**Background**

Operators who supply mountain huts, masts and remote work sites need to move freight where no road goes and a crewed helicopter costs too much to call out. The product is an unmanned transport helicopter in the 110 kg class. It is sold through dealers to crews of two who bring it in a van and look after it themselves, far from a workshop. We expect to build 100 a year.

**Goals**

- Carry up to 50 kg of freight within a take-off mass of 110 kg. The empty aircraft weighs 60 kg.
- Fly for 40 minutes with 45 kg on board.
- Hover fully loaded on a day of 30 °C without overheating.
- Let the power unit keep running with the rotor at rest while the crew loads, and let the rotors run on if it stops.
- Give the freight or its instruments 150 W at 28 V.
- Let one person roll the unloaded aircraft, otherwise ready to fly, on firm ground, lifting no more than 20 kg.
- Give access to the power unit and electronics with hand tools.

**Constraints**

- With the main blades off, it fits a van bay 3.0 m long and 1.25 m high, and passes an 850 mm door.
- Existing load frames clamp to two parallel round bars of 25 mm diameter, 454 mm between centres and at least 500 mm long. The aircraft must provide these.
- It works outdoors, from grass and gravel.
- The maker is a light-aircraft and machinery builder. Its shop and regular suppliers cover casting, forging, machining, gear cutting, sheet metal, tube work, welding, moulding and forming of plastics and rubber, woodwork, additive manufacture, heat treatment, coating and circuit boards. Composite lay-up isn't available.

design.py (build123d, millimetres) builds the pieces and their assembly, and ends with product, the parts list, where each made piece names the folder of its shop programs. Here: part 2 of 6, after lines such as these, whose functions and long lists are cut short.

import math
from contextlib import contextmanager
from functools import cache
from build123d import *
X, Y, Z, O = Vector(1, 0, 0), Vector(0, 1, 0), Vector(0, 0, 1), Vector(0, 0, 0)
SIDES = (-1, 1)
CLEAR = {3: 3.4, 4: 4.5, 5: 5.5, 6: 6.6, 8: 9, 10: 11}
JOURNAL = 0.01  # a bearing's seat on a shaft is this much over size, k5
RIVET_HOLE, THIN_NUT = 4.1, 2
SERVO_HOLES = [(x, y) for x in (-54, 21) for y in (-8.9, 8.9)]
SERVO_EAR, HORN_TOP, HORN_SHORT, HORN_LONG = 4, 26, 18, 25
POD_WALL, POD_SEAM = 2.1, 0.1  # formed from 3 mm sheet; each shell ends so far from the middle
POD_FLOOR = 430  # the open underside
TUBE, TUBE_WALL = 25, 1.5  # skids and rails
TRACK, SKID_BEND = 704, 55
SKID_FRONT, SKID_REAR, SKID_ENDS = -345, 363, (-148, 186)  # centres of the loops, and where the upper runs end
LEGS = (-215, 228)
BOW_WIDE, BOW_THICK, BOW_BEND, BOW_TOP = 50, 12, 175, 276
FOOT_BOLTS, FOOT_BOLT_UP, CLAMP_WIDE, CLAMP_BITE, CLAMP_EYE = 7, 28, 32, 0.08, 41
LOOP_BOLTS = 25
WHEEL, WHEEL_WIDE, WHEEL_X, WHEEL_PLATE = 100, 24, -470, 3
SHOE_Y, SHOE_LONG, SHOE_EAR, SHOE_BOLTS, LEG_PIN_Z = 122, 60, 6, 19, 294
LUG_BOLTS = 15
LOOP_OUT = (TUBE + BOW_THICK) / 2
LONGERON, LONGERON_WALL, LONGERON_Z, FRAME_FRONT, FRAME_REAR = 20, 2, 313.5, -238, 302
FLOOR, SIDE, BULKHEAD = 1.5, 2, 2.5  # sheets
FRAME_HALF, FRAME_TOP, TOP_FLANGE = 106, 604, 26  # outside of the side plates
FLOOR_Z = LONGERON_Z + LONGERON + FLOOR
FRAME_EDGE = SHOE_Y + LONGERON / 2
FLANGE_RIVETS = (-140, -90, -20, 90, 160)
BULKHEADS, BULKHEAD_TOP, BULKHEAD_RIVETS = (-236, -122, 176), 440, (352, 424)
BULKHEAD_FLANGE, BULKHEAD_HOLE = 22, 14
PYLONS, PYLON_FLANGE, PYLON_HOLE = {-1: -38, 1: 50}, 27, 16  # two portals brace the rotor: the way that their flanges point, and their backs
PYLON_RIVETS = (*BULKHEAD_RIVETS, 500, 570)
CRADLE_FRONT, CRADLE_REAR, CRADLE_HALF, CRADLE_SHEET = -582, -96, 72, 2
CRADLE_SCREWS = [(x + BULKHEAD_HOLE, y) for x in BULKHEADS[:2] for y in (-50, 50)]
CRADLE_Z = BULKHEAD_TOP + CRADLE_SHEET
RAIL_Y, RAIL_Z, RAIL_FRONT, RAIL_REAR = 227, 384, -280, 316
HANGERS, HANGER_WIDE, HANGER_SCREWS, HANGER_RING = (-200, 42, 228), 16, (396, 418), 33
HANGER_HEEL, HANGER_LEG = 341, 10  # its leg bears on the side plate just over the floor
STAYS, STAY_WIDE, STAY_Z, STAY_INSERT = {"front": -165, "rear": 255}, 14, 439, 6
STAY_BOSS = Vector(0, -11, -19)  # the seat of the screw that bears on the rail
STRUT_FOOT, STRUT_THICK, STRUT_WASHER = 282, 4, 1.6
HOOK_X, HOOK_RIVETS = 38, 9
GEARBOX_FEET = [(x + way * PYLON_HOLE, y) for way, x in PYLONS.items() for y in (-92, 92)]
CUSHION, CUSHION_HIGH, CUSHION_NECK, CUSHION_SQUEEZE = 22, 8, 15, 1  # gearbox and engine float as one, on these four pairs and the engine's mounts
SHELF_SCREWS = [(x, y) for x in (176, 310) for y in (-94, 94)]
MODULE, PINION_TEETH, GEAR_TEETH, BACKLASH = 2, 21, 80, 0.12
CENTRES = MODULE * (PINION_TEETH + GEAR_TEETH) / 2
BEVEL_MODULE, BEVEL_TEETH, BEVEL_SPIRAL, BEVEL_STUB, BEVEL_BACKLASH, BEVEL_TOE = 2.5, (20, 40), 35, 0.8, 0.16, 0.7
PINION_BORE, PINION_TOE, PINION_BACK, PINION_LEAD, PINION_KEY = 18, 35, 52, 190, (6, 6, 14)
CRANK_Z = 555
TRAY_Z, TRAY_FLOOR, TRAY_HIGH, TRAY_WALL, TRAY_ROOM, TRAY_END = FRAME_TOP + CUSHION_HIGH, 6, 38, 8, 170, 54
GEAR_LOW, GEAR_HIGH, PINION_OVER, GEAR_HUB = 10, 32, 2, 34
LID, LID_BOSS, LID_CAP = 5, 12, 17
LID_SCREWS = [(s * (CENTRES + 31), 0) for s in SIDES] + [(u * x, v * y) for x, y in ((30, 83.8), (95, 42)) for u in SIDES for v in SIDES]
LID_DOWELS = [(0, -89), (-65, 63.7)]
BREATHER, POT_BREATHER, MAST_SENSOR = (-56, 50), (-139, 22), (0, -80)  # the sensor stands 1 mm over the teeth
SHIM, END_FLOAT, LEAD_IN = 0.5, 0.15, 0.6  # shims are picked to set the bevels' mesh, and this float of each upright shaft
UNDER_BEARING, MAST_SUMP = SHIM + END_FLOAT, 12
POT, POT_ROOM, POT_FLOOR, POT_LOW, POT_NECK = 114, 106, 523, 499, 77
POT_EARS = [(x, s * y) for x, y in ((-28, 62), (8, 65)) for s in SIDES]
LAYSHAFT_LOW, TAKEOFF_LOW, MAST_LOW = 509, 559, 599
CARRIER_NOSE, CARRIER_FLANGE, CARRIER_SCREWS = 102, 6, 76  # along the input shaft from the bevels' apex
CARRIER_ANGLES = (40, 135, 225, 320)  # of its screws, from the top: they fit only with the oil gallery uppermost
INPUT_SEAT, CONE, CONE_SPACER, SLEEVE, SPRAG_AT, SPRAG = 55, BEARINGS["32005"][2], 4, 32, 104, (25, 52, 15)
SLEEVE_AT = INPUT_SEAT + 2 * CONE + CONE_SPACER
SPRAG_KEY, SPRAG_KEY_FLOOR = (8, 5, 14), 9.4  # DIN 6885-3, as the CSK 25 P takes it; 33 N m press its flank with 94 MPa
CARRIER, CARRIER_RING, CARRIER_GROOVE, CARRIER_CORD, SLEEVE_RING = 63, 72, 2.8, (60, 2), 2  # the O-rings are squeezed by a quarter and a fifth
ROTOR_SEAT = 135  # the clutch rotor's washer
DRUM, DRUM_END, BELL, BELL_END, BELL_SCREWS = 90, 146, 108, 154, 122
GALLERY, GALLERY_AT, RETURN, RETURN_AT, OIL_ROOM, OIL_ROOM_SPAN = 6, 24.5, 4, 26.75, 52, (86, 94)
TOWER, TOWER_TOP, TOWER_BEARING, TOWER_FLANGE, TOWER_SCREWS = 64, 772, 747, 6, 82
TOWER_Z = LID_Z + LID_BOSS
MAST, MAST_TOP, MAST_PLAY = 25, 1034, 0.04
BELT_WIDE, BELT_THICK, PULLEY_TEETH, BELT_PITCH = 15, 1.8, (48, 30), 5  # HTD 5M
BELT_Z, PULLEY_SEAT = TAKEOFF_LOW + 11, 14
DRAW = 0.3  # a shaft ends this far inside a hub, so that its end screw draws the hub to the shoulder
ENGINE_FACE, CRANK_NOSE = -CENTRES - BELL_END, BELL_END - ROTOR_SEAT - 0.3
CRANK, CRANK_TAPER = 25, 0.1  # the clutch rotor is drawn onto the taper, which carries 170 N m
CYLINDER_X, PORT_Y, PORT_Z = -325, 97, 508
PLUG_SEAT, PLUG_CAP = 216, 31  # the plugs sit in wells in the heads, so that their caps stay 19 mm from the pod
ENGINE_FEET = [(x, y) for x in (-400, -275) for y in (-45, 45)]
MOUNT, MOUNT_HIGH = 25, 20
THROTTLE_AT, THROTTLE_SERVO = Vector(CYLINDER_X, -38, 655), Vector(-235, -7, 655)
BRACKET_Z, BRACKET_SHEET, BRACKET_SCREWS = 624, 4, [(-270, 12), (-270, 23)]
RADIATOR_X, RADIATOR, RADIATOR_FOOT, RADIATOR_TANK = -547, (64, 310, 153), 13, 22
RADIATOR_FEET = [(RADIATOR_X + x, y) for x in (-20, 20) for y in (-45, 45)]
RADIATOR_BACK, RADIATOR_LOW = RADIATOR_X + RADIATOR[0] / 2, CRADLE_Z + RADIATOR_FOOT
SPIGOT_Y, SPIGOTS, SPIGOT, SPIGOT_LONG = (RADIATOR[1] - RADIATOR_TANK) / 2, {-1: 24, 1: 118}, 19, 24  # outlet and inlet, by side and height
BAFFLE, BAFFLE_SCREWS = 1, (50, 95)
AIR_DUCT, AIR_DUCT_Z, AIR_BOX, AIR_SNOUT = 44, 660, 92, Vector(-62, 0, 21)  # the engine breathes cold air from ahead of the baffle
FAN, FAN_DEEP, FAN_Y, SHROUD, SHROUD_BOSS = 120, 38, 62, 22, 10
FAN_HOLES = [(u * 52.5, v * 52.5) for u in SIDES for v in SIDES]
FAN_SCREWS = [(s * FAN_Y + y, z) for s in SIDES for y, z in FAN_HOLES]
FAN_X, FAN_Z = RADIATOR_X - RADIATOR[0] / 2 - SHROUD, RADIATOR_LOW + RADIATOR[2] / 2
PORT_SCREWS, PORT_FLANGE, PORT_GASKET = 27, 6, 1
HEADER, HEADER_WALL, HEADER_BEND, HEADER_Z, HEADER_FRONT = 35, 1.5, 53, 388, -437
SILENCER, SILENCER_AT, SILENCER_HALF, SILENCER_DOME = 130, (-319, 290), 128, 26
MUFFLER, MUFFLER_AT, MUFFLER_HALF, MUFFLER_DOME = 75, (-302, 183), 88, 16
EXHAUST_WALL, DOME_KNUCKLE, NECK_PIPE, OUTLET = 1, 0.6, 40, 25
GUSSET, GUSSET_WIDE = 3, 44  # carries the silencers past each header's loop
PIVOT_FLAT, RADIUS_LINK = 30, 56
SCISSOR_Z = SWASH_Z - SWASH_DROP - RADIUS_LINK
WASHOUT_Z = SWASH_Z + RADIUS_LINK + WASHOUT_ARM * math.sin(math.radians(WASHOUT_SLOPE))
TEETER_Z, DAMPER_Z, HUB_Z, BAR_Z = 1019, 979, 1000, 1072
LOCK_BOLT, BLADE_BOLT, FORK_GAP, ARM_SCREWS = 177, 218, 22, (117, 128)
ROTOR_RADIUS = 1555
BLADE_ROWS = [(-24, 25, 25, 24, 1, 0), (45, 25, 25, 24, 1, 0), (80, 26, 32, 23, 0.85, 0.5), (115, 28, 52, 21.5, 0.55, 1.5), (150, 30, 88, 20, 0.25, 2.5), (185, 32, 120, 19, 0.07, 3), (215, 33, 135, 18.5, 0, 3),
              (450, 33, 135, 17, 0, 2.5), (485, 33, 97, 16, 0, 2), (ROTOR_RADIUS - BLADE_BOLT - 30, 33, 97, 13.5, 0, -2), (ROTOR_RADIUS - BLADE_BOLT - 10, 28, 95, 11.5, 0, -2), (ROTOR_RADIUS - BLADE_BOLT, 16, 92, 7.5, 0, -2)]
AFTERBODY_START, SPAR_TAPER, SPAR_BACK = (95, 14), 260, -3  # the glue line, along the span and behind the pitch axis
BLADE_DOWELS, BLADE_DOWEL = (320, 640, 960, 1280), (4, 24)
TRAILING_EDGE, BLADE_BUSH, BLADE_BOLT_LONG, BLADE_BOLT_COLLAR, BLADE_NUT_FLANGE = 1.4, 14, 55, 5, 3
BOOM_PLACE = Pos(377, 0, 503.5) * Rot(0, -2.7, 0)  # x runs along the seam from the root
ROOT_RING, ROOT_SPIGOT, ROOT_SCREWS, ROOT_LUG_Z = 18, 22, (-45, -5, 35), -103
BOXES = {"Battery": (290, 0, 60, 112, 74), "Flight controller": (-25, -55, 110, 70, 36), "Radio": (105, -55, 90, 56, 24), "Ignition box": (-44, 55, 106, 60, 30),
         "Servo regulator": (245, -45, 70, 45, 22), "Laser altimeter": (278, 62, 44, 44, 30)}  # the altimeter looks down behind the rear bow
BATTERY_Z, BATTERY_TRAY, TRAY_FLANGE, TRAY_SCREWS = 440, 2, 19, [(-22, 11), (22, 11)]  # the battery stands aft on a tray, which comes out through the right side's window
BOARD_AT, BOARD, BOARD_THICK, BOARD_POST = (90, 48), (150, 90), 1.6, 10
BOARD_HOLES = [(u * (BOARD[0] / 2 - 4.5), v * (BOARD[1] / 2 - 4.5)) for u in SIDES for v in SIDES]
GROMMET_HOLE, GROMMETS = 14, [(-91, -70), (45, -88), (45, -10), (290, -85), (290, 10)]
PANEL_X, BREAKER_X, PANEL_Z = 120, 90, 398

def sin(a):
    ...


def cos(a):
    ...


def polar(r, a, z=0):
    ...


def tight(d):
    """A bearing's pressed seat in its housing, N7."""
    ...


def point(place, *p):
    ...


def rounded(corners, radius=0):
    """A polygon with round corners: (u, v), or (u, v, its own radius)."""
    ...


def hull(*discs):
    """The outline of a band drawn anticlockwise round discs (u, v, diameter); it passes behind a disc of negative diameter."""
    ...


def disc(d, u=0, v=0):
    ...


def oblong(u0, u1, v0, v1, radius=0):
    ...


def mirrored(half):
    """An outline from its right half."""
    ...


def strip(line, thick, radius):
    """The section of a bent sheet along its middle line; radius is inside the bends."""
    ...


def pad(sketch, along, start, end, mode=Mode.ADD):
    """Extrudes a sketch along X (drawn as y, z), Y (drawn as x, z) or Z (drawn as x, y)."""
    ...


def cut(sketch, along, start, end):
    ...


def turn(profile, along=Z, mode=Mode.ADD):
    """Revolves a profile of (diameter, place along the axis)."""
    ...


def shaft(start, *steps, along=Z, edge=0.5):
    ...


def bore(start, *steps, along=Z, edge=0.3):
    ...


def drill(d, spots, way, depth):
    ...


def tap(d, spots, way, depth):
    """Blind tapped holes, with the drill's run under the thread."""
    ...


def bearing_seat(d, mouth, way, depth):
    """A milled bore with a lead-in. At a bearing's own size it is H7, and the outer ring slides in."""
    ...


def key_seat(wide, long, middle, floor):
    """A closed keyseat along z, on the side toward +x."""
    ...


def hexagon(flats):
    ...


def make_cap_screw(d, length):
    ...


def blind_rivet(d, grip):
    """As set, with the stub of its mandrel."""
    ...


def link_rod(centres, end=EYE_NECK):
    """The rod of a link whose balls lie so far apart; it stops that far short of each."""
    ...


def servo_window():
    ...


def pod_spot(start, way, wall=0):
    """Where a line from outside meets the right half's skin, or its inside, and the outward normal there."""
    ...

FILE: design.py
@cache
def make_skid():
    high = 2 * SKID_BEND
    with BuildPart() as skid:
        with BuildLine(Plane.XZ) as path:
            Line((SKID_ENDS[0], high), (SKID_FRONT, high))
            ThreePointArc((SKID_FRONT, high), (SKID_FRONT - SKID_BEND, SKID_BEND), (SKID_FRONT, 0))
            Line((SKID_FRONT, 0), (SKID_REAR, 0))
            ThreePointArc((SKID_REAR, 0), (SKID_REAR + SKID_BEND, SKID_BEND), (SKID_REAR, high))
            Line((SKID_REAR, high), (SKID_ENDS[1], high))
        with BuildSketch(Plane((SKID_ENDS[0], 0, high), z_dir=X)):
            Circle(TUBE / 2)
            Circle(TUBE / 2 - TUBE_WALL, mode=Mode.SUBTRACT)
        sweep(path=path.wire())
    return skid.part


@cache
def make_foot_clamp():
    """One of the two jaws that hold the runner under a bow."""
    r, back = TUBE / 2, BOW_THICK / 2
    with BuildPart() as jaw:
        pad(rounded([(0.5, 2.5 - r), (r - 2, 2.5 - r), (r + 2, -4, 10), (r + 2, 8, 8), (back + 3, 16, 4), (back + 3, 60), (back, 60), (back, r - 2), (0.5, r - 2)]), X, -CLAMP_WIDE / 2, CLAMP_WIDE / 2)
        drill(TUBE - CLAMP_BITE, [X * -CLAMP_WIDE / 2], X, CLAMP_WIDE)
        pad(rounded(mirrored([(CLAMP_WIDE / 2, -20), (CLAMP_WIDE / 2, 22, 6), (0, 60, 2.5)])), Y, 0, 20, Mode.INTERSECT)
        drill(CLEAR[5], [(0, back, CLAMP_EYE), *((s * FOOT_BOLTS, back, FOOT_BOLT_UP) for s in SIDES)], Y, 3)
    return jaw.part


@cache
def make_loop_clamp():
    """The saddle that holds a loop's upper run against the bow, about the tube's axis."""
    r, back = TUBE / 2, BOW_THICK / 2 - LOOP_OUT
    with BuildPart() as saddle:
        pad(rounded([(back + 0.3, -36), (back + 4, -36), (back + 4, -r - 2, 5.5), (r + 2, -r - 2, r + 2), (r + 2, r + 2, r + 2), (back + 4, r + 2, 5.5), (back + 4, 36), (back + 0.3, 36)]), X, -18, 18)
        cut(hull((0, 0, TUBE), (-30, 0, TUBE)), X, -18, 18)
        pad(rounded(mirrored([(0, -36, 5), (18, -21, 3), (18, 21, 3), (0, 36, 5)])), Y, -25, 20, Mode.INTERSECT)
        drill(CLEAR[5], [(0, back, s * LOOP_BOLTS) for s in SIDES], Y, 4)
    return saddle.part


@cache
def make_tube_plug():
    """Its three fins bend back in the tube."""
    with BuildPart() as plug:
        turn([(18, -14), *((d, z + up) for z in (-13, -9, -5) for d, up in ((20.4, 0), (TUBE - 2 * TUBE_WALL + 0.6, 0.5), (20.4, 0.8))), (20.4, 0), (TUBE + 1, 0), (TUBE + 1, 4), (TUBE - 1, 5), (0, 5), (0, 3.5), (18, 3.5)])
    return plug.part


@cache
def make_wheel_plate():
    """About the axle; its back lies along the skid's front loop."""
    loop = SKID_FRONT - WHEEL_X
    with BuildPart() as plate:
        pad(rounded([(-14, 11, 12), (-14, -13, 12), (46, -27, 5), (54, -23, 4), (62, -33, 4), (86, -40, 2), (98, 48, 2), (72, 33, 20)]), Z, 0, WHEEL_PLATE)
        cut(disc(2 * SKID_BEND - 4, loop, 0), Z, 0, WHEEL_PLATE)
        drill(8.4, [O], Z, WHEEL_PLATE)
    return plate.part


@cache
def make_wheel_tyre():
    with BuildPart() as tyre:
        revolve(Plane.XZ * rounded([(29, -WHEEL_WIDE / 2 + 1), (WHEEL / 2, -WHEEL_WIDE / 2 + 1, 10.5), (WHEEL / 2, WHEEL_WIDE / 2 - 1, 10.5), (29, WHEEL_WIDE / 2 - 1)]), Axis.Z)
    return tyre.part


@cache
def make_wheel_hub():
    with BuildPart() as hub:
        turn([(14.1, -11), (28, -11), (30, -5), (50, -5), (52, -11), (58, -11), (58, 11), (52, 11), (50, 5), (30, 5), (28, 11), (14.1, 11)])
        for a in range(0, 360, 45):
            drill(8, [polar(20, a, -11)], Z, 22)
            pad(Rot(0, 0, a + 22.5) * oblong(13, 27, -1, 1), Z, -10, 10)
    return hub.part


@cache
def make_wheel_sleeve():
    with BuildPart() as sleeve:
        shaft(-TUBE / 2, (18, -11.1), (14, 11.1), (18, TUBE / 2), edge=0.2)
        drill(8.1, [Z * -TUBE / 2], Z, TUBE)
    return sleeve.part


@cache
def make_leg_shoe():
    """The clevis on a bow, about the leg's pin."""
    low = BOW_TOP - LEG_PIN_Z
    with BuildPart() as shoe:
        pad(oblong(-SHOE_LONG / 2, SHOE_LONG / 2, -27, 27, 6), Z, low, low + 8)
        for s in SIDES:
            pad(rounded(mirrored([(20, low + 8), (0, 32, 12)])), X, s * SHOE_LONG / 2, s * (SHOE_LONG / 2 - SHOE_EAR))
        drill(8, [X * -SHOE_LONG / 2], X, SHOE_LONG)
        drill(8, [(0, s * SHOE_BOLTS, low) for s in SIDES], Z, 8)
    return shoe.part


@cache
def make_leg_lug():
    """Hangs under a longeron, and covers its outer face."""
    top, half, long = LONGERON_Z - LEG_PIN_Z, LONGERON / 2, SHOE_LONG / 2 - SHOE_EAR - 0.1
    with BuildPart() as lug:
        pad(rounded([(-half, top), (-half, -9.5, 9), (half + 4, -9.5, 12), (half + 4, top + LONGERON), (half + 0.1, top + LONGERON), (half + 0.1, top)]), X, -long, long)
        drill(8, [X * -long], X, 2 * long)
        tap(6, [(s * LUG_BOLTS, 0, top) for s in SIDES], -Z, 11)
    return lug.part


def longeron_holes():
    return [x + s * LUG_BOLTS for x in LEGS for s in SIDES]


@cache
def make_longeron():
    half = LONGERON / 2
    with BuildPart() as tube:
        pad(oblong(-half, half, 0, LONGERON), X, FRAME_FRONT - 5, FRAME_REAR)
        cut(oblong(LONGERON_WALL - half, half - LONGERON_WALL, LONGERON_WALL, LONGERON - LONGERON_WALL), X, FRAME_FRONT - 5, FRAME_REAR)
        drill(CLEAR[6], [(x, 0, 0) for x in longeron_holes()], Z, LONGERON)
        drill(RIVET_HOLE, [(x, 0, LONGERON) for x in FLANGE_RIVETS], -Z, LONGERON_WALL)
        drill(CLEAR[6], [(STRUT_FOOT, -half, half)], Y, LONGERON)
        drill(RIVET_HOLE, [(HOOK_X + s * HOOK_RIVETS, -half, half) for s in SIDES], Y, LONGERON)
    return tube.part


def frame_screw_holes(side, z, depth):
    drill(CLEAR[6], [(x, side * SHOE_Y, z) for x in longeron_holes()], Z, depth)
    drill(RIVET_HOLE, [(x, side * SHOE_Y, z) for x in FLANGE_RIVETS], Z, depth)


@cache
def make_floor():
    with BuildPart() as floor:
        pad(oblong(FRAME_FRONT - 5, FRAME_REAR, -FRAME_EDGE, FRAME_EDGE, 3), Z, 0, FLOOR)
        for side in SIDES:
            frame_screw_holes(side, 0, FLOOR)
        for name, (x, y, *_) in BOXES.items():
            if name != "Battery":
                drill(CLEAR[4], [(x + u, y + v) for u, v in box_screws(name)], Z, FLOOR)
        drill(CLEAR[3], [(BOARD_AT[0] + u, BOARD_AT[1] + v) for u, v in BOARD_HOLES], Z, FLOOR)
        drill(20, [BOXES["Laser altimeter"][:2]], Z, FLOOR)
        drill(GROMMET_HOLE, GROMMETS, Z, FLOOR)
    return floor.part


@cache
def make_right_side():
    """Z section, from the floor's top."""
    y, top = FRAME_HALF - SIDE / 2, FRAME_TOP - FLOOR_Z
    low, high = (point(BOOM_PLACE, -0.5, 0, z) - Z * FLOOR_Z for z in (-60, 94))
    with BuildPart() as side:
        pad(strip([(FRAME_EDGE, SIDE / 2), (y, SIDE / 2), (y, top - SIDE / 2), (FRAME_HALF - TOP_FLANGE, top - SIDE / 2)], SIDE, 2.5), X, FRAME_FRONT - 5, low.X)
        pad(rounded([(FRAME_FRONT - 5, -1), (FRAME_REAR, -1), (FRAME_REAR, 80, 10), (low.X, low.Z, 6), (high.X, top - 14, 4), (340, top - 14, 4), (340, top + 1), (-72, top + 1), (-72, top - 14, 4), (FRAME_FRONT - 5, 118, 10)]), Y, 0, 200, Mode.INTERSECT)
        for window in (rounded([(-175, 128), (-76, 128), (-76, 210)], 14), *(oblong(a, b, 128, 232, 14) for a, b in ((-24, 32), (90, 160), (200, 325)))):
            cut(window, Y, y - SIDE, y + SIDE)
        frame_screw_holes(1, 0, SIDE)
        drill(RIVET_HOLE, [(x + BULKHEAD_HOLE, FRAME_HALF, z - FLOOR_Z) for x in BULKHEADS for z in BULKHEAD_RIVETS], -Y, SIDE)
        drill(RIVET_HOLE, [(x + way * PYLON_HOLE, FRAME_HALF, z - FLOOR_Z) for way, x in PYLONS.items() for z in PYLON_RIVETS], -Y, SIDE)
        drill(CLEAR[5], [(x, FRAME_HALF, z - FLOOR_Z) for x in HANGERS for z in HANGER_SCREWS], -Y, SIDE)
        drill(CLEAR[5], [point(BOOM_PLACE, -ROOT_RING / 2, FRAME_HALF, z) - Z * FLOOR_Z for z in ROOT_SCREWS], -Y, SIDE)
        drill(CLEAR[6], [(x, v, top) for x, v in GEARBOX_FEET if v > 0], -Z, SIDE)
        drill(CLEAR[4], [(x, v, top) for x, v in SHELF_SCREWS if v > 0], -Z, SIDE)
        drill(CLEAR[4], [(BOXES["Battery"][0] + u, FRAME_HALF, BATTERY_Z + v - FLOOR_Z) for u, v in TRAY_SCREWS], -Y, SIDE)
        drill(16.2, [(PANEL_X, FRAME_HALF, PANEL_Z - FLOOR_Z)], -Y, SIDE)
    return side.part


@cache
def make_left_side():
    blank = mirror(make_right_side(), Plane.XZ)
    with BuildPart() as side:
        add(blank)
        drill(12.2, [(BREAKER_X, -FRAME_HALF, PANEL_Z - FLOOR_Z)], Y, SIDE)
    return side.part


@cache
def make_flange_rivet():
    return blind_rivet(4, SIDE + FLOOR + LONGERON_WALL)


@cache
def make_bulkhead_rivet():
    return blind_rivet(4, SIDE + BULKHEAD)


@cache
def make_hook_rivet():
    return blind_rivet(4, STRUT_THICK + LONGERON_WALL)


@cache
def make_bulkhead():
    """A web across the frame with three flanges that point aft"""
    half, top, t = FRAME_HALF - SIDE, BULKHEAD_TOP - FLOOR_Z, BULKHEAD
    with BuildPart() as web:
        pad(strip([(BULKHEAD_FLANGE, t / 2 - half), (t / 2, t / 2 - half), (t / 2, half - t / 2), (BULKHEAD_FLANGE, half - t / 2)], t, 3), Z, 6, top - 8)
        pad(strip([(t / 2, top - 8), (t / 2, top - t / 2), (BULKHEAD_FLANGE, top - t / 2)], t, 3), Y, -CRADLE_HALF, CRADLE_HALF)
        for s in SIDES:
            cut(oblong(s * 8, s * 84, 22, top - 24, 14), X, 0, t)
            drill(RIVET_HOLE, [(BULKHEAD_HOLE, s * half, z - FLOOR_Z) for z in BULKHEAD_RIVETS], Y * -s, t)
        drill(CLEAR[5], [(BULKHEAD_HOLE, y, top) for _, y in CRADLE_SCREWS[:2]], -Z, t)
    return web.part


@cache
def make_pylon_frame():
    """A portal over the electrics, from the floor to the top flanges, which its two tabs back under the gearbox's mounts"""
    half, top, t = FRAME_HALF - SIDE, FRAME_TOP - SIDE - FLOOR_Z, BULKHEAD
    with BuildPart() as portal:
        pad(strip([(PYLON_FLANGE, t / 2 - half), (t / 2, t / 2 - half), (t / 2, half - t / 2), (PYLON_FLANGE, half - t / 2)], t, 3), Z, 6, top - 8)
        cut(rounded(mirrored([(half - 9, 0), (half - 9, 43, 20), (52, 165, 25)])), X, 0, t)
        for s in SIDES:
            pad(strip([(t / 2, top - 8), (t / 2, top - t / 2), (PYLON_FLANGE, top - t / 2)], t, 3), Y, s * 70, s * (half - 5.5))
            drill(RIVET_HOLE, [(PYLON_HOLE, s * half, z - FLOOR_Z) for z in PYLON_RIVETS], Y * -s, t)
        drill(CLEAR[6], [(PYLON_HOLE, y, top) for _, y in GEARBOX_FEET[:2]], -Z, t)
    return portal.part


@cache
def make_cushion():
    """Half of a mount, drawn free, from the face of the gearbox's foot."""
    high = CUSHION_HIGH + CUSHION_SQUEEZE
    with BuildPart() as rubber:
        shaft(0.1 - TRAY_FLOOR / 2, (CUSHION_NECK, 0), (CUSHION, high))
        drill(10, [Z * high], -Z, high + TRAY_FLOOR)
    return rubber.part


@cache
def make_cradle():
    """The channel under engine and radiator"""
    t = CRADLE_SHEET
    with BuildPart() as cradle:
        pad(strip(mirrored([(CRADLE_HALF - t / 2, 34), (CRADLE_HALF - t / 2, t / 2)]), t, 2.5), X, CRADLE_FRONT, CRADLE_REAR)
        cut(rounded([(CRADLE_FRONT - 1, 14), (RADIATOR_X + 50, 14, 10), (-440, 35), (CRADLE_FRONT - 1, 35)]), Y, -CRADLE_HALF, CRADLE_HALF)
        drill(CLEAR[5], CRADLE_SCREWS, Z, t)
        drill(CLEAR[6], ENGINE_FEET + RADIATOR_FEET, Z, t)
        for x0, x1 in ((-515, -440), (-200, -130)):
            cut(oblong(x0, x1, -36, 36, 20), Z, 0, t)
    return cradle.part


@cache
def make_rail():
    with BuildPart() as rail:
        pad(disc(TUBE), X, RAIL_FRONT, RAIL_REAR)
        drill(TUBE - 2 * TUBE_WALL, [X * RAIL_FRONT], X, RAIL_REAR - RAIL_FRONT)
    return rail.part


@cache
def make_rail_hanger():
    """About the rail's axis; the frame lies toward -y."""
    wall, heel, (low, high) = FRAME_HALF - RAIL_Y, HANGER_HEEL + 3 - RAIL_Z, (z - RAIL_Z for z in HANGER_SCREWS)
    with BuildPart() as hanger:
        pad(hull((0, 0, HANGER_RING), (wall + 3, high + 4, 6), (wall + 3, heel, 6), (wall + HANGER_LEG - 3, heel, 6), (wall + HANGER_LEG + 7, -5, -14)), X, -HANGER_WIDE / 2, HANGER_WIDE / 2)
        cut(hull((-30, 4.5, 22), (wall + 32, 16, 22)), X, -HANGER_WIDE / 2, HANGER_WIDE / 2)
        drill(TUBE + 0.1, [X * -HANGER_WIDE / 2], X, HANGER_WIDE)
        tap(5, [(0, wall, z) for z in (low, high)], Y, 9.5)
        drill(7, [(0, SHOE_Y - RAIL_Y, -HANGER_RING)], Z, 3 * HANGER_RING)  # lets a driver down to the leg lug's screw
        drill(5, [Z * (-HANGER_RING / 2)], Z, 6)
    return hanger.part


def stay_spot(end, side=1):
    return [Vector(p.X, side * p.Y, p.Z) for p in pod_spot((STAYS[end], 400, STAY_Z), -Y)]


def pod_stay(end, side):
    """Rises from the rail, about whose axis it is drawn, to the inside of the pod's skirt."""
    spot, out = stay_spot(end)
    tip = spot - out * POD_WALL - Vector(STAYS[end], RAIL_Y, RAIL_Z)
    knee = tip - out * 15
    with BuildPart() as stay:
        pad(hull((0, 0, HANGER_RING + 1), (knee.Y, 28, 14)), X, -STAY_WIDE / 2, STAY_WIDE / 2)
        pad(hull((knee.Y, 28, 13), (knee.Y, knee.Z, 13)), X, -STAY_WIDE / 2, STAY_WIDE / 2)
        add(Solid.make_cylinder(5, 15, Plane(knee, z_dir=out)))
        add(Solid.make_cylinder(4.5, STAY_BOSS.length, Plane(O, z_dir=STAY_BOSS)))
        drill(TUBE + 0.3, [X * -STAY_WIDE / 2], X, STAY_WIDE)
        drill(5, [tip], -out, STAY_INSERT + 2)
        drill(2.7, [O], STAY_BOSS, STAY_BOSS.length)
    return stay.part if side > 0 else mirror(stay.part, Plane.XZ)


@cache
def make_stay_insert():
    with BuildPart() as insert:
        turn([(4, -STAY_INSERT), (5, -STAY_INSERT), (5, 0), (4, 0)])
    return insert.part


@cache
def make_front_right_stay():
    return pod_stay("front", 1)


@cache
def make_front_left_stay():
    return pod_stay("front", -1)


@cache
def make_rear_right_stay():
    return pod_stay("rear", 1)


@cache
def make_rear_left_stay():
    return pod_stay("rear", -1)


def strut_ends():
    return Vector(STRUT_FOOT, 0, LONGERON_Z + LONGERON / 2), point(BOOM_PLACE, -ROOT_RING / 2, 0, ROOT_LUG_Z)


@cache
def make_boom_strut():
    long = (strut_ends()[1] - strut_ends()[0]).length
    with BuildPart() as strut:
        pad(hull((0, 0, 28), (long, 0, 24)), Z, 0, STRUT_THICK)
        drill(CLEAR[6], [O, X * long], Z, STRUT_THICK)
    return strut.part


@cache
def make_load_hook():
    with BuildPart() as hook:
        pad(rounded([(-16, 9), (-16, -8), (8, -26), (32, -16), (30, -9), (16, -13), (16, 9)], 2.5), Z, 0, STRUT_THICK)
        drill(RIVET_HOLE, [X * s * HOOK_RIVETS for s in SIDES], Z, STRUT_THICK)
    return hook.part


def involute(a):
    return math.tan(a) - a


def tooth_half_angle(module, teeth, backlash, r):
    """Half the angle that a 20 degree involute tooth spans at the radius r, in degrees."""
    pitch, angle = module * teeth / 2, math.radians(20)
    return math.degrees((math.pi * module / 2 - backlash) / 2 / pitch + involute(angle) - involute(math.acos(min(pitch * math.cos(angle) / r, 1))))


def spur(teeth):
    """The outline of a spur gear with a tooth toward +x."""
    pitch, edges = MODULE * teeth / 2, []
    root, tip = pitch - 1.25 * MODULE, pitch + MODULE
    radii = [root + (tip - root) * t for t in (0, 0.25, 0.5, 0.75, 1)]
    flank = lambda a, s: [polar(r, a + s * tooth_half_angle(MODULE, teeth, BACKLASH, r)) for r in radii]
    for a in (360 * k / teeth for k in range(teeth)):
        up, down = flank(a, -1), flank(a, 1)
        edges += [Edge.make_spline(up), Edge.make_three_point_arc(up[-1], polar(tip, a), down[-1]), Edge.make_spline(down[::-1]),
                  Edge.make_three_point_arc(down[0], polar(root, a + 180 / teeth), flank(a + 360 / teeth, -1)[0])]
    return Face(Wire(edges))


def bevel_cone(k):
    """Pitch radius, distance from the apex along the axis, and cone angle of pinion (0) or wheel (1)."""
    r, z = (BEVEL_MODULE * n / 2 for n in (BEVEL_TEETH[k], BEVEL_TEETH[1 - k]))
    return r, z, math.degrees(math.atan2(r, z))


def bevel_spot(k, up, across=0):
    """A point on the heel, so far above the pitch cone."""
    r, z, cone = bevel_cone(k)
    return Vector(r + up * cos(cone), across, z - up * sin(cone))


def bevel_flank(k):
    """One flank of a tooth gap on the heel as (up, across), from root to tip, and the depth of its round bottom."""
    teeth = BEVEL_TEETH[k] / cos(bevel_cone(k)[2])
    pitch = BEVEL_MODULE * teeth / 2
    spots = [polar(r, 180 / teeth - tooth_half_angle(BEVEL_MODULE, teeth, BEVEL_BACKLASH, r)) for r in (pitch + BEVEL_MODULE * t for t in (-0.85, -0.55, -0.25, 0.05, 0.35, 0.65, 1))]
    lean = math.atan2(spots[1].Y - spots[0].Y, spots[1].X - spots[0].X)
    return [(p.X - pitch, p.Y) for p in spots], spots[0].X - pitch - spots[0].Y * (1 - math.sin(lean)) / math.cos(lean)


def cut_bevel_teeth(k):
    """Spiral teeth with round roots, left-handed on the pinion, so that the drive pushes it out of mesh; on the heel a gap lies toward +x."""
    (flank, bottom), sections = bevel_flank(k), []
    for size in (0.62, 0.7, 0.78, 0.86, 0.94, 1.02, 1.1):
        left, right = ([bevel_spot(k, up, s * across) * size for up, across in flank] for s in SIDES)
        wind = SIDES[k] * math.degrees(math.tan(math.radians(BEVEL_SPIRAL)) * math.log(size)) / sin(bevel_cone(k)[2])
        sections.append(Rot(0, 0, wind) * Wire([Edge.make_spline(left[::-1]), Edge.make_three_point_arc(left[0], bevel_spot(k, bottom) * size, right[0]), Edge.make_spline(right), Edge.make_line(right[-1], left[-1])]))
    gap = Solid.make_loft(sections)
    add([Rot(0, 0, 360 * n / BEVEL_TEETH[k]) * gap for n in range(BEVEL_TEETH[k])], mode=Mode.SUBTRACT)


def across(p):
    return 2 * p.X, p.Z


@cache
def make_bevel_pinion():
    """About the apex."""
    tip = bevel_spot(0, BEVEL_STUB * BEVEL_MODULE)
    with BuildPart() as pinion:
        turn([(0, PINION_TOE), across(tip * (PINION_TOE / tip.Z)), across(tip), (42, PINION_BACK), (0, PINION_BACK)])
        bore(PINION_TOE, (PINION_BORE, PINION_BACK))
        cut_bevel_teeth(0)
        cut(oblong(0, PINION_BORE / 2 + 2.8, -PINION_KEY[0] / 2, PINION_KEY[0] / 2), Z, PINION_TOE, PINION_BACK)
    return pinion.part


@cache
def make_input_shaft():
    """About the bevels' apex. The pinion's press fit carries 100 N m, and its key backs that up."""
    nose, end = PINION_TOE + DRAW, SPRAG_AT + SPRAG[2] - 0.5
    with BuildPart() as spindle:
        shaft(nose, (PINION_BORE + 0.03, PINION_BACK), (33, INPUT_SEAT - SHIM), (SPRAG[0] + JOURNAL, end))
        tap(6, [Z * nose], Z, 15)
        tap(8, [Z * end], -Z, 16)
        key_seat(PINION_KEY[0], PINION_KEY[2], (PINION_TOE + PINION_BACK) / 2, PINION_BORE / 2 - 3.5)
        key_seat(SPRAG_KEY[0], 28, SPRAG_AT + 10, SPRAG_KEY_FLOOR)
    return spindle.part


@cache
def make_cone_spacer():
    """Made 0.7 over, and ground on assembly to leave its pair of tapered bearings 0.03 of play."""
    with BuildPart() as spacer:
        shaft(0, (SLEEVE, CONE_SPACER), edge=0.2)
        bore(0, (SPRAG[0] + 0.1, CONE_SPACER), edge=0.2)
    return spacer.part


@cache
def make_bevel_wheel():
    tip, back = bevel_spot(1, BEVEL_STUB * BEVEL_MODULE), bevel_spot(1, -8.5)
    with BuildPart() as wheel:
        turn([(20, 24), (62, 24), across(tip * BEVEL_TOE), across(tip), across(back), (42, back.Z), (42, 47.5), (41, 48), (20, 48)])
        bore(24, (25, 48))
        cut_bevel_teeth(1)
        cut(oblong(0, 15.8, -4, 4), Z, 24, 48)
    return wheel.part


def pinion_span(low):
    return TRAY_Z + GEAR_LOW - PINION_OVER - low, TRAY_Z + GEAR_HIGH + PINION_OVER - low


@cache
def make_layshaft():
    (a, b), wheel = pinion_span(LAYSHAFT_LOW), CRANK_Z + 24 - LAYSHAFT_LOW
    with BuildPart() as lay:
        shaft(0, (20 + JOURNAL, 14), (24.5, wheel), (25.03, wheel + 24 + SHIM), (32, a + 1), (22, b + 5), (17 + JOURNAL, b + 17))
        pad(spur(PINION_TEETH), Z, a, b)
        key_seat(8, 20, wheel + 12, 8.5)
    return lay.part


@cache
def make_takeoff_shaft():
    a, b = pinion_span(TAKEOFF_LOW)
    with BuildPart() as takeoff:
        shaft(DRAW, (PULLEY_SEAT + 2 * JOURNAL, 30), (15 + JOURNAL, a - 2), (20, b + 5), (15 + JOURNAL, b + 16))
        pad(spur(PINION_TEETH), Z, a, b)
        key_seat(5, 18, 11, 4)
        tap(5, [Z * DRAW], Z, 11)
    return takeoff.part


@cache
def make_main_gear():
    middle = (GEAR_LOW + GEAR_HIGH) / 2
    with BuildPart() as gear:
        pad(spur(GEAR_TEETH), Z, GEAR_LOW, GEAR_HIGH)
        for face, web in ((GEAR_LOW, middle - 2), (GEAR_HIGH, middle + 2)):
            cut(disc(144), Z, face, web)
        shaft(0, (37, 2), (44, GEAR_HUB))
        bore(0, (tight(30), GEAR_HUB))
        cut(oblong(0, 18.3, -4, 4), Z, 0, GEAR_HUB)
        drill(34, [polar(47, a, middle - 2) for a in range(30, 390, 60)], Z, 4)
    return gear.part


@cache
def make_mast():
    hub = TRAY_Z + GEAR_HUB - MAST_LOW
    with BuildPart() as mast:
        shaft(0, (30 + JOURNAL, hub), (37, hub + 5), (27, TOWER_BEARING - 5 - MAST_LOW), (37, TOWER_BEARING - MAST_LOW), (30 + JOURNAL, TOWER_TOP + 3 - MAST_LOW), (MAST - MAST_PLAY, MAST_TOP - MAST_LOW))
        drill(17, [O], Z, 130)
        key_seat(8, 32, hub - 17, 11)
        key_seat(6, 45, WASHOUT_Z - MAST_LOW, 9)
        for d, z in ((10, TEETER_Z), (8, DAMPER_Z)):
            drill(d, [(0, -MAST, z - MAST_LOW)], Y, 2 * MAST)
    return mast.part


def case_outline(grow):
    return hull((-CENTRES, 0, TRAY_END + 2 * grow), (0, 0, TRAY_ROOM + 2 * grow), (CENTRES, 0, TRAY_END + 2 * grow), (0, 0, TRAY_ROOM + 2 * grow))

@cache
def make_gear_tray():
    ears, well = sorted(((x - CENTRES, y, 18) for x, y in POT_EARS), key=lambda e: (e[1] > 0, e[0] * -e[1])), TRAY_FLOOR + TRAY_Z - MAST_LOW
    feet = [(*GEARBOX_FEET[k], CUSHION + 6) for k in (0, 2, 3, 1)]
    with BuildPart() as tray:
        pad(hull((-CENTRES, 0, POT), ears[0], *feet[:2], (CENTRES, 0, TRAY_END + 2 * TRAY_WALL), *feet[2:], ears[3]), Z, 0, TRAY_FLOOR)
        pad(case_outline(TRAY_WALL), Z, TRAY_FLOOR, TRAY_HIGH)
        cut(case_outline(0), Z, TRAY_FLOOR, TRAY_HIGH)
        pad(disc(64), Z, 0, MAST_LOW - MAST_SUMP - TRAY_Z)
        pad(disc(46, CENTRES), Z, 0, -17)
        pad(disc(POT_ROOM - 0.06, -CENTRES), Z, 0, -2)
        bearing_seat(55, Z * TRAY_FLOOR, -Z, well + UNDER_BEARING)
        drill(46, [Z * TRAY_FLOOR], -Z, well + 3)
        drill(8, [Z * TRAY_FLOOR], -Z, well + MAST_SUMP)
        bearing_seat(35, (CENTRES, 0, TRAY_FLOOR), -Z, 11 + UNDER_BEARING)
        drill(26, [(CENTRES, 0, TRAY_FLOOR)], -Z, 30)
        bearing_seat(47, (-CENTRES, 0, TRAY_FLOOR), -Z, 7)
        drill(40, [(-CENTRES, 0, TRAY_FLOOR)], -Z, 10)
        drill(6, [(*POT_BREATHER, TRAY_FLOOR)], -Z, 10)
        drill(CUSHION_NECK, GEARBOX_FEET, Z, TRAY_FLOOR)
        drill(CLEAR[6], [e[:2] for e in ears], Z, TRAY_FLOOR)
        tap(4, [(x, y, TRAY_HIGH) for x, y in LID_SCREWS], -Z, 10)
        drill(4, [(x, y, TRAY_HIGH) for x, y in LID_DOWELS], -Z, 8)
    return tray.part


@cache
def make_gear_lid():
    with BuildPart() as lid:
        pad(case_outline(TRAY_WALL + 1.5), Z, 0, LID)
        pad(disc(TOWER_SCREWS + 14), Z, LID, LID_BOSS)
        for x, seat, deep in ((-CENTRES, 40, 13), (CENTRES, 35, 12)):
            pad(disc(seat + 8, x), Z, LID, LID_CAP)
            bearing_seat(seat, X * x, Z, deep)
            drill(seat - 8, [X * x], Z, deep + 1.5)
        drill(TOWER, [O], Z, LID_BOSS)
        drill(5, [polar(TOWER_SCREWS / 2, a) for a in range(30, 390, 60)], Z, LID_BOSS)
        drill(CLEAR[4], LID_SCREWS, Z, LID)
        drill(4.1, LID_DOWELS, Z, LID)
        drill(6, [BREATHER, MAST_SENSOR], Z, LID)
    return lid.part


@cache
def make_bevel_pot():
    """About the bevels' apex."""
    top, floor = TRAY_Z - CRANK_Z, POT_FLOOR - CRANK_Z
    with BuildPart() as pot:
        pad(hull((0, 0, POT), (6 - POT_NECK, 30, 12), (6 - POT_NECK, -30, 12)), Z, floor - 4, top - 11)
        pad(hull((0, 0, POT), (*POT_EARS[3], 16), (*POT_EARS[1], 16), (0, 0, POT), (*POT_EARS[0], 16), (*POT_EARS[2], 16)), Z, top - 11, top)
        pad(disc(56), Z, floor - 4, POT_LOW - CRANK_Z)
        drill(POT_ROOM, [Z * top], -Z, top - floor)
        bearing_seat(47, Z * floor, -Z, POT_FLOOR - LAYSHAFT_LOW + UNDER_BEARING)
        drill(38, [Z * floor], -Z, POT_FLOOR - LAYSHAFT_LOW + 2)
        drill(8, [Z * floor], -Z, POT_FLOOR - POT_LOW)
        drill(CARRIER, [X * -POT_NECK], X, 40)
        tap(6, [(-POT_NECK, p.Y, p.X) for p in (polar(CARRIER_SCREWS / 2, a) for a in CARRIER_ANGLES)], X, 12)
        drill(6, [(x, y, top) for x, y in POT_EARS], -Z, 11)
    return pot.part


@cache
def make_input_carrier():
    """x points up."""
    cup, rib, (room, seal) = tight(47), INPUT_SEAT + CONE, OIL_ROOM_SPAN
    with BuildPart() as carrier:
        shaft(INPUT_SEAT, (CARRIER - 0.03, CARRIER_RING - CARRIER_GROOVE / 2), (CARRIER_CORD[0], CARRIER_RING + CARRIER_GROOVE / 2), (CARRIER - 0.03, POT_NECK), (90, POT_NECK + CARRIER_FLANGE), (CARRIER - 0.05, CARRIER_NOSE), edge=0.3)
        bore(INPUT_SEAT, (cup, rib), (42, rib + CONE_SPACER), (cup, room), (OIL_ROOM, seal), (cup, CARRIER_NOSE))
        cut(hull((15, 0, GALLERY), (GALLERY_AT, 0, GALLERY)), Z, INPUT_SEAT, rib + CONE_SPACER - 1)
        drill(RETURN, [(-RETURN_AT, 0, INPUT_SEAT)], Z, room + 3 - INPUT_SEAT)
        add(Pos(-RETURN_AT, 0, room + 3) * Solid.make_cone(RETURN / 2, 0, 0.3 * RETURN), mode=Mode.SUBTRACT)
        drill(CLEAR[6], [polar(CARRIER_SCREWS / 2, a, POT_NECK) for a in CARRIER_ANGLES], Z, CARRIER_FLANGE)
    return carrier.part


@cache
def make_clutch_housing():
    start = POT_NECK + CARRIER_FLANGE
    with BuildPart() as bell:
        shaft(start, (BELL, BELL_END - 6), (BELL_SCREWS + 13, BELL_END))
        bore(start, (CARRIER, start + 5), (BELL - 6, BELL_END))
        drill(CLEAR[6], [polar(CARRIER_SCREWS / 2, a, start) for a in CARRIER_ANGLES], Z, 5)
        drill(CLEAR[6], [polar(BELL_SCREWS / 2, a, BELL_END - 6) for a in range(45, 405, 90)], Z, 6)
        for a in range(0, 360, 90):  # cooling
            drill(24, [polar(BELL / 2, a, 126)], polar(-1, a), 6)
    return bell.part


@cache
def make_clutch_drum():
    end = SPRAG_AT + SPRAG[2]
    with BuildPart() as drum:
        shaft(SPRAG_AT, (SPRAG[1] + 11, end - 3), (DRUM + 5, DRUM_END))
        bore(SPRAG_AT, (tight(SPRAG[1]), end), (DRUM, DRUM_END))
    return drum.part


@cache
def make_seal_sleeve():
    long = SPRAG_AT - SLEEVE_AT
    with BuildPart() as sleeve:
        shaft(0, (SLEEVE, long), edge=0.3)
        bore(0, (SPRAG[0] + 2.4, SLEEVE_RING), (SPRAG[0] + 0.05, long))
    return sleeve.part


@cache
def make_freewheel():
    with BuildPart() as sprag:
        shaft(0, (SPRAG[1], SPRAG[2]))
        drill(SPRAG[0], [O], Z, SPRAG[2])
        cut(oblong(0, SPRAG[0] / 2 + 2, -SPRAG_KEY[0] / 2, SPRAG_KEY[0] / 2), Z, 0, SPRAG[2])
    return sprag.part


@cache
def make_clutch_rotor():
    """As sold: hub, three sprung shoes and their linings, drawn as they run, thrown out against the drum."""
    with BuildPart() as rotor:
        turn([(50, 124), (DRUM - 0.04, 124), (DRUM - 0.04, 144), (50, 144)])
        for a in range(0, 360, 120):
            cut(Rot(0, 0, a) * oblong(20, 50, -3, 3), Z, 124, 144)
        shaft(130, (52, 144), (76, 148), (40, 152))
        turn([(0, 130), (31, 130), (31, ROTOR_SEAT), (CRANK - CRANK_TAPER * (152 - ROTOR_SEAT), ROTOR_SEAT), (CRANK, 152), (0, 152)], Z, Mode.SUBTRACT)
        cut(oblong(0, 14.1, -3, 3), Z, 130, 152)
    return rotor.part


@cache
def make_mast_tower():
    top, seat = TOWER_TOP - TOWER_Z, TOWER_BEARING - TOWER_Z
    with BuildPart() as tower:
        shaft(-2, (TOWER - 0.04, 0), (TOWER_SCREWS + 14, TOWER_FLANGE), (TOWER, top))
        bore(-2, (58, seat), (55, seat + 13), (42, top), edge=LEAD_IN)
        drill(CLEAR[5], [polar(TOWER_SCREWS / 2, a) for a in range(30, 390, 60)], Z, TOWER_FLANGE)
        cut(oblong(-20, 20, PIVOT_FLAT, TOWER), Z, top - 22, top)
        drill(4, [(0, PIVOT_FLAT, SCISSOR_Z - TOWER_Z)], -Y, PIVOT_FLAT - 20)
    return tower.part


def pulley_across(k):
    return PULLEY_TEETH[k] * BELT_PITCH / math.pi - 1.14


def pulley(k, hole, wide, low, high):
    """A bought HTD 5M pulley about the middle of its belt, with hubs from low to high."""
    d = pulley_across(k)
    with BuildPart() as wheel:
        shaft(low, (hole + 14, -10), (d + 5, -8.5), (d, 8.5), (d + 5, 10), (hole + 14, high), edge=0.2)
        drill(3.1, [polar(d / 2 - 0.6, 360 * n / PULLEY_TEETH[k], -8.5) for n in range(PULLEY_TEETH[k])], Z, 17)
        drill(hole, [Z * low], Z, high - low)
        cut(oblong(0, hole / 2 + 0.46 * wide, -wide / 2, wide / 2), Z, low, high)
        drill(5, [Z * 14], Y, hole + 7)
    return wheel.part


@cache
def make_takeoff_pulley():
    return pulley(0, PULLEY_SEAT, 5, -11, 19)


@cache
def make_plug_fitting(d, long, head, high):
    """Drain plug, breather and speed sensor: a threaded shank under a hexagon."""
    with BuildPart() as plug:
        shaft(-long, (d, 0), (0.8 * head, high))
        pad(hexagon(head), Z, 0, 5)
    return plug.part


@cache
def make_drain_plug():
    return make_plug_fitting(8, 7, 13, 6)


@cache
def make_breather():
    return make_plug_fitting(6, 5, 10, 16)


@cache
def make_mast_sensor():
    return make_plug_fitting(6, 10, 10, 22)


@cache
def make_engine():
    """Crankcase, cylinders and heads, about the crank's axis on the rear face."""
    x, feet, port = CYLINDER_X - ENGINE_FACE, CRADLE_Z + MOUNT_HIGH - CRANK_Z, PORT_Z - CRANK_Z
    with BuildPart() as engine:
        shaft(-165, (84, -140), (124, -12), (BELL_SCREWS + 13, 0), along=X, edge=3)
        turn([(92, 0), (BELL - 6.05, 0), (BELL - 6.05, 2), (BELL - 7, 2.5), (92, 2.5)], X)  # centres it in the clutch housing
        for s in SIDES:
            add(Pos(x, 0, 0) * (Plane(O, z_dir=Y * s) * Solid.make_cylinder(40, 120)))
            pad(oblong(x - 46, x + 46, -44, 44, 20), Y, s * 116, s * 196)
            pad(disc(84, x), Y, s * 196, s * 222)
            for a in range(45, 405, 90):
                pad(disc(11, x + 32 * cos(a), 32 * sin(a)), Y, s * 222, s * 228)
            cut(disc(26, x), Y, s * 222, s * PLUG_SEAT)
            pad(hull((x - PORT_SCREWS, s * PORT_Y, 16), (x, s * PORT_Y, 46), (x + PORT_SCREWS, s * PORT_Y, 16), (x, s * PORT_Y, 46)), Z, port, -20)
            drill(HEADER - 3, [(x, s * PORT_Y, port)], Z, 25)
            drill(6, [(x + u * PORT_SCREWS, s * PORT_Y, port) for u in SIDES], Z, 14)
        for u, v in ENGINE_FEET:
            pad(disc(MOUNT, u - ENGINE_FACE, v), Z, feet, feet + 16)
            pad(hull((v, feet + 14, 12), (v / 2, -30, 20)), X, u - ENGINE_FACE - 7, u - ENGINE_FACE + 7)
            drill(6, [(u - ENGINE_FACE, v, feet)], Z, 11)
        pad(oblong(-44, -8, 2, 30, 4), Z, 40, BRACKET_Z - CRANK_Z)
        drill(5, [(u - ENGINE_FACE, v, BRACKET_Z - CRANK_Z) for u, v in BRACKET_SCREWS], -Z, 10)
        pad(oblong(x - 24, x + 24, -24, 24, 8), Z, 40, 74)
        drill(6, [(0, p.X, p.Y) for p in (polar(BELL_SCREWS / 2, a) for a in range(45, 405, 90))], -X, 12)
        drill(25.06, [O], -X, 150)
    return engine.part


@cache
def make_crankshaft():
    with BuildPart() as crank:
        turn([(0, -149.9), (CRANK, -149.9), (CRANK, 2), (CRANK - CRANK_TAPER * (CRANK_NOSE - 2), CRANK_NOSE), (0, CRANK_NOSE)], X)
        cut(hull((6.5, 0, 6), (14.5, 0, 6)), Z, 8, 14)
        drill(8, [X * CRANK_NOSE], -X, 18)
    return crank.part


@cache
def make_spark_plug():
    with BuildPart() as plug:
        shaft(0, (16, 9), (11, 22), (20, 40), edge=1)
        pad(disc(13, 0, PLUG_CAP), X, 0, 30)
    return plug.part


@cache
def make_generator():
    with BuildPart() as generator:
        shaft(-45, (60, -38), (112, 0), along=X, edge=3)
    return generator.part


@cache
def make_water_pump():
    with BuildPart() as pump:
        shaft(-28, (56, 0), along=X, edge=3)
        pad(disc(19, -14, 0), Z, 0, 50)
        pad(disc(19, -14, 0), Y, 0, -45)
    return pump.part


@cache
def make_starter():
    with BuildPart() as starter:
        shaft(-95, (50, -85), (56, -15), (44, 0), along=X, edge=2)
    return starter.part


@cache
def make_carburettor():
    up = THROTTLE_AT.Z - CRANK_Z - 74
    with BuildPart() as carb:
        pad(oblong(-22, 22, -24, 24, 8), Z, 0, 46)
        shaft(46, (40, 61))
        pad(disc(6, 0, 14), Y, 24, 38)
        drill(6.06, [(0, -24, up)], Y, 44)
    return carb.part


@cache
def make_air_filter():
    """The element sits in a closed can, whose snout takes the duct."""
    with BuildPart() as cleaner:
        shaft(0, (AIR_BOX - 4, 37), (AIR_BOX, 43), edge=1)
        pad(disc(AIR_DUCT - 4, 0, AIR_SNOUT.Z), X, 0, AIR_SNOUT.X)
        drill(AIR_DUCT - 8, [AIR_SNOUT], X, 20)
    return cleaner.part


@cache
def make_throttle_lever():
    """About the throttle shaft, in the plane of the link's ball."""
    with BuildPart() as lever:
        pad(hull((0, 0, 13), (0, HORN_LONG, 9)), Y, 5, 11)
        pad(disc(6), Y, 5, 57.9)
        drill(4, [(0, 5, HORN_LONG)], Y, 6)
    return lever.part


@cache
def make_throttle_bracket():
    """About the servo's axis"""
    foot, t = BRACKET_Z - THROTTLE_SERVO.Z, BRACKET_SHEET
    with BuildPart() as bracket:
        pad(strip([(t / 2, 22), (t / 2, foot + t / 2), (37, foot + t / 2)], t, 4), X, -62, 62)
        cut(rounded([(-28, foot - 1), (63, foot - 1), (63, -22), (-28, -22, 3)]), Y, -1, 38)
        cut(Rot(0, 0, 180) * servo_window(), Y, 0, t)
        drill(4, [(-u, 0, v) for u, v in SERVO_HOLES], Y, t)
        drill(CLEAR[5], [(u - THROTTLE_SERVO.X, v - THROTTLE_SERVO.Y, foot) for u, v in BRACKET_SCREWS], Z, t)
    return bracket.part


@cache
def make_throttle_rod():
    return link_rod(THROTTLE_SERVO.X - THROTTLE_AT.X)


@cache
def make_engine_mount():
    with BuildPart() as mount:
        shaft(0, (MOUNT, MOUNT_HIGH), (6, MOUNT_HIGH + 10))
        drill(6, [O], Z, 8)
    return mount.part


@cache
def make_radiator():
    """Cross-flow, with a tank at each side and the fans' shroud over the whole core; about the foot of the core."""
    (deep, wide, high), shroud, front = RADIATOR, RADIATOR[1] / 2 - RADIATOR_TANK + 2, FAN_X - RADIATOR_X
    with BuildPart() as radiator:
        pad(oblong(-wide / 2, wide / 2, 0, high, RADIATOR_TANK - 1), X, -deep / 2, deep / 2)
        for z in range(10, high - 5, 10):
            cut(oblong(RADIATOR_TANK - wide / 2, wide / 2 - RADIATOR_TANK, z - 2.5, z + 5), X, -deep, deep)
        pad(oblong(-shroud, shroud, 0, high, 6), X, front, -deep / 2)
        cut(oblong(1 - shroud, shroud - 1, 1, high - 1, 5), X, front + 1, -deep / 2)
        drill(FAN - 5, [(front, s * FAN_Y, high / 2) for s in SIDES], X, 1)
        for y, z in FAN_SCREWS:
            pad(disc(9, y, high / 2 + z), X, front, front + SHROUD_BOSS)
            drill(4, [(front, y, high / 2 + z)], X, SHROUD_BOSS)
        for x, y in RADIATOR_FEET:
            pad(disc(16, x - RADIATOR_X, y), Z, -RADIATOR_FOOT, 0)
            drill(6, [(x - RADIATOR_X, y, -RADIATOR_FOOT)], Z, 10)
        for s, z in SPIGOTS.items():
            pad(disc(SPIGOT, s * SPIGOT_Y, z), X, deep / 2, deep / 2 + SPIGOT_LONG)
            drill(4, [(deep / 2, s * SPIGOT_Y, z) for z in BAFFLE_SCREWS], -X, 7)
        pad(disc(34), Z, high, high + 20)
    return radiator.part


@cache
def make_baffle():
    """An arch round the core that fills the pod to within about 5 mm"""
    half, top = RADIATOR[1] / 2 - RADIATOR_TANK, RADIATOR_LOW + RADIATOR[2] - 4
    with BuildPart() as arch:
        pad(rounded(mirrored([(half, top, 6), (half, POD_FLOOR + 3, 3), (147, POD_FLOOR + 3, 3), (164, 453, 20), (202, 478, 20), (206, 552, 40), (168, 622, 100), (108, 672, 100), (0, 697, 200)])), X, 0, BAFFLE)
        drill(AIR_DUCT + 1, [Z * AIR_DUCT_Z], X, BAFFLE)
        for s, z in SPIGOTS.items():
            cut(oblong(s * (half - 5), s * SPIGOT_Y, RADIATOR_LOW + z - 11, RADIATOR_LOW + z + 11) + disc(22, s * SPIGOT_Y, RADIATOR_LOW + z), X, 0, BAFFLE)
            drill(CLEAR[4], [(0, s * SPIGOT_Y, RADIATOR_LOW + z) for z in BAFFLE_SCREWS], X, BAFFLE)
    return arch.part


@cache
def make_radiator_fan():
    with BuildPart() as fan:
        pad(oblong(-FAN / 2, FAN / 2, -FAN / 2, FAN / 2, 8), X, 0, FAN_DEEP)
        drill(FAN - 5, [O], X, FAN_DEEP)
        drill(CLEAR[4], [(0, y, z) for y, z in FAN_HOLES], X, FAN_DEEP)
        pad(disc(48), X, 0, FAN_DEEP - 4)
        for a in range(0, 360, 72):
            add(Rot(a, 0, 0) * Pos(18, 0, 38) * Rot(0, 0, 40) * Solid.make_box(30, 2, 40, Plane((-15, -1, -20))))
    return fan.part


def header_path():
    """From inside the port's flange, down, forward, and back into the drum."""
    r, low = HEADER_BEND, HEADER_Z - 2 * HEADER_BEND - PORT_Z
    top, front, end = HEADER_Z - PORT_Z, HEADER_FRONT - CYLINDER_X, SILENCER_AT[0] - SILENCER / 2 + 12 - CYLINDER_X
    return Wire([Edge.make_line((0, 0, -PORT_GASKET), (0, 0, top + r)), Edge.make_three_point_arc((0, 0, top + r), (r * cos(45) - r, 0, top + r - r * sin(45)), (-r, 0, top)), Edge.make_line((-r, 0, top), (front, 0, top)),
                 Edge.make_three_point_arc((front, 0, top), (front - r, 0, top - r), (front, 0, low)), Edge.make_line((front, 0, low), (end, 0, low))])


@cache
def make_header():
    with BuildPart() as header:
        with BuildSketch(Plane.XY.offset(-PORT_GASKET)):
            Circle(HEADER / 2)
            Circle(HEADER / 2 - HEADER_WALL, mode=Mode.SUBTRACT)
        sweep(path=header_path())
    return header.part


def gusset_way():
    """From the silencer's axis to the centre of a header's first bend."""
    return Vector(CYLINDER_X - HEADER_BEND - SILENCER_AT[0], 0, HEADER_Z + HEADER_BEND - SILENCER_AT[1])


@cache
def make_exhaust_gusset():
    reach = gusset_way().length
    with BuildPart() as gusset:
        pad(oblong(0, reach, -GUSSET_WIDE / 2, GUSSET_WIDE / 2), Z, 0, GUSSET)
        drill(SILENCER + 0.1, [O], Z, GUSSET)
        drill(2 * HEADER_BEND + HEADER + 0.1, [X * reach], Z, GUSSET)
    return gusset.part


def port_plate(hole, thick):
    with BuildPart() as plate:
        pad(hull((-PORT_SCREWS, 0, 19), (0, 0, 48), (PORT_SCREWS, 0, 19), (0, 0, 48)), Z, 0, thick)
        drill(hole, [O], Z, thick)
        drill(CLEAR[6], [X * s * PORT_SCREWS for s in SIDES], Z, thick)
    return plate.part


@cache
def make_port_flange():
    return port_plate(HEADER + 0.3, PORT_FLANGE)


@cache
def make_port_gasket():
    return port_plate(HEADER - 2 * HEADER_WALL, PORT_GASKET)


def neck_way():
    return Vector(MUFFLER_AT[0] - SILENCER_AT[0], 0, MUFFLER_AT[1] - SILENCER_AT[1])


def can(d, half):
    pad(disc(d), Y, -half, half)
    drill(d - 2 * EXHAUST_WALL, [Y * -half], Y, 2 * half)


@cache
def make_silencer_drum():
    with BuildPart() as drum:
        can(SILENCER, SILENCER_HALF)
        drill(HEADER + 0.4, [(-SILENCER / 2, s * PORT_Y, HEADER_Z - 2 * HEADER_BEND - SILENCER_AT[1]) for s in SIDES], X, 20)
        drill(NECK_PIPE + 0.4, [O], neck_way(), SILENCER)
    return drum.part


@cache
def make_muffler_drum():
    with BuildPart() as drum:
        can(MUFFLER, MUFFLER_HALF)
        drill(NECK_PIPE + 0.4, [O], -neck_way(), MUFFLER)
        drill(OUTLET, [Y * s * 60 for s in SIDES], -Z, MUFFLER)  # the outlets blow down, ahead of the load
    return drum.part


def dome_arcs(d, high, inset=0):
    """Crown and knuckle of a dished end, from its pole to its rim, in the plane of x and z."""
    knuckle = DOME_KNUCKLE * high
    run, rise = d / 2 - knuckle, high - knuckle
    crown, angle = knuckle + (run ** 2 + rise ** 2) / (2 * rise), 2 * math.degrees(math.atan(rise / run))
    arc = lambda centre, r, start, end: Edge.make_three_point_arc(*(centre + Vector(sin(a), 0, -cos(a)) * (r - inset) for a in (start, (start + end) / 2, end)))
    return [arc(Z * crown, crown, 0, angle), arc(Vector(run, 0, high), knuckle, angle, 90)]


def dome(d, high):
    outer, inner = (dome_arcs(d, high, inset) for inset in (0, EXHAUST_WALL))
    with BuildPart() as end:
        revolve(Face(Wire([*outer, Edge.make_line(outer[1] @ 1, inner[1] @ 1), *inner[::-1], Edge.make_line(inner[0] @ 0, outer[0] @ 0)])), Axis.Z)
    return end.part


@cache
def make_silencer_end():
    return dome(SILENCER, SILENCER_DOME)


@cache
def make_muffler_end():
    return dome(MUFFLER, MUFFLER_DOME)


def neck_span():
    return SILENCER / 2 - 9, neck_way().length - MUFFLER / 2 + 12


@cache
def make_silencer_neck():
    with BuildPart() as neck:
        pad(disc(NECK_PIPE), Z, *neck_span())
        drill(NECK_PIPE - 3, [O], Z, 200)
    return neck.part


def foil_section(x, ahead, behind, thick, square, twist):
    """A symmetric aerofoil, which fills out toward a rounded bar at the root. Its nose looks toward -y."""
    upper = []
    for u in ((1 - cos(a)) / 2 for a in range(0, 181, 10)):
        foil = 10 * (0.2969 * u ** 0.5 - 0.126 * u - 0.3516 * u ** 2 + 0.2843 * u ** 3 - 0.1036 * u ** 4)
        bar = (1 - abs(1.99 * u - 1) ** 3.5) ** (1 / 3.5)
        upper.append((u * (ahead + behind) - ahead, thick / 2 * (square * bar + (1 - square) * foil) + TRAILING_EDGE / 2 * u * u * (1 - square)))
    spots = [point(Rot(-twist, 0, 0), x, y, z) for y, z in upper[::-1] + [(y, -z) for y, z in upper[1:]]]
    return Wire([Edge.make_spline(spots, parameters=list(range(len(spots)))), Edge.make_line(spots[-1], spots[0])])


def blade(rows, gap, heel, hole):
    """Lofts a blade, and gives it the flats, the round heel and the bolt hole of its root."""
    add(Solid.make_loft([foil_section(*row) for row in rows], ruled=True))
    for s in SIDES:
        cut(rounded([(-2 * heel, s * gap / 2), (heel, s * gap / 2), (3 * heel, s * (gap / 2 + 2)), (-2 * heel, s * (gap / 2 + 2))]), Y, -40, 40)
    cut(oblong(-2 * heel, heel / 2, -2 * heel, 2 * heel) - hull((0, 0, 2 * heel), (3 * heel, 0, 4 * heel)), Z, -gap, gap)
    drill(hole, [Z * -gap], Z, 2 * gap)


@cache
def whole_blade():
    with BuildPart() as whole:
        blade(BLADE_ROWS, FORK_GAP - 0.1, 21, BLADE_BUSH)
    return whole.part


def afterbody_plan():
    x, y = AFTERBODY_START
    return rounded([(x, 200), (x, y, 10), (SPAR_TAPER, SPAR_BACK, 200), (ROTOR_RADIUS, SPAR_BACK), (ROTOR_RADIUS, 200)])


def blade_part(mode, way):
    """What lies ahead of the glue line, or behind it, with its dowel holes."""
    with BuildPart() as part:
        add(whole_blade())
        pad(afterbody_plan(), Z, -FORK_GAP, FORK_GAP, mode)
        drill(BLADE_DOWEL[0] + 0.1, [(x, SPAR_BACK, 0) for x in BLADE_DOWELS], way, BLADE_DOWEL[1] / 2 + 0.5)
    return part.part


@cache
def make_main_blade():
    return blade_part(Mode.SUBTRACT, -Y)


@cache
def make_blade_afterbody():
    return blade_part(Mode.INTERSECT, Y)


@cache
def make_blade_bolt():
    with BuildPart() as bolt:
        shaft(0, (18, BLADE_BOLT_COLLAR), edge=0.3)
        add(Pos(0, 0, BLADE_BOLT_COLLAR) * make_cap_screw(10, BLADE_BOLT_LONG + BLADE_BOLT_COLLAR))
    return bolt.part
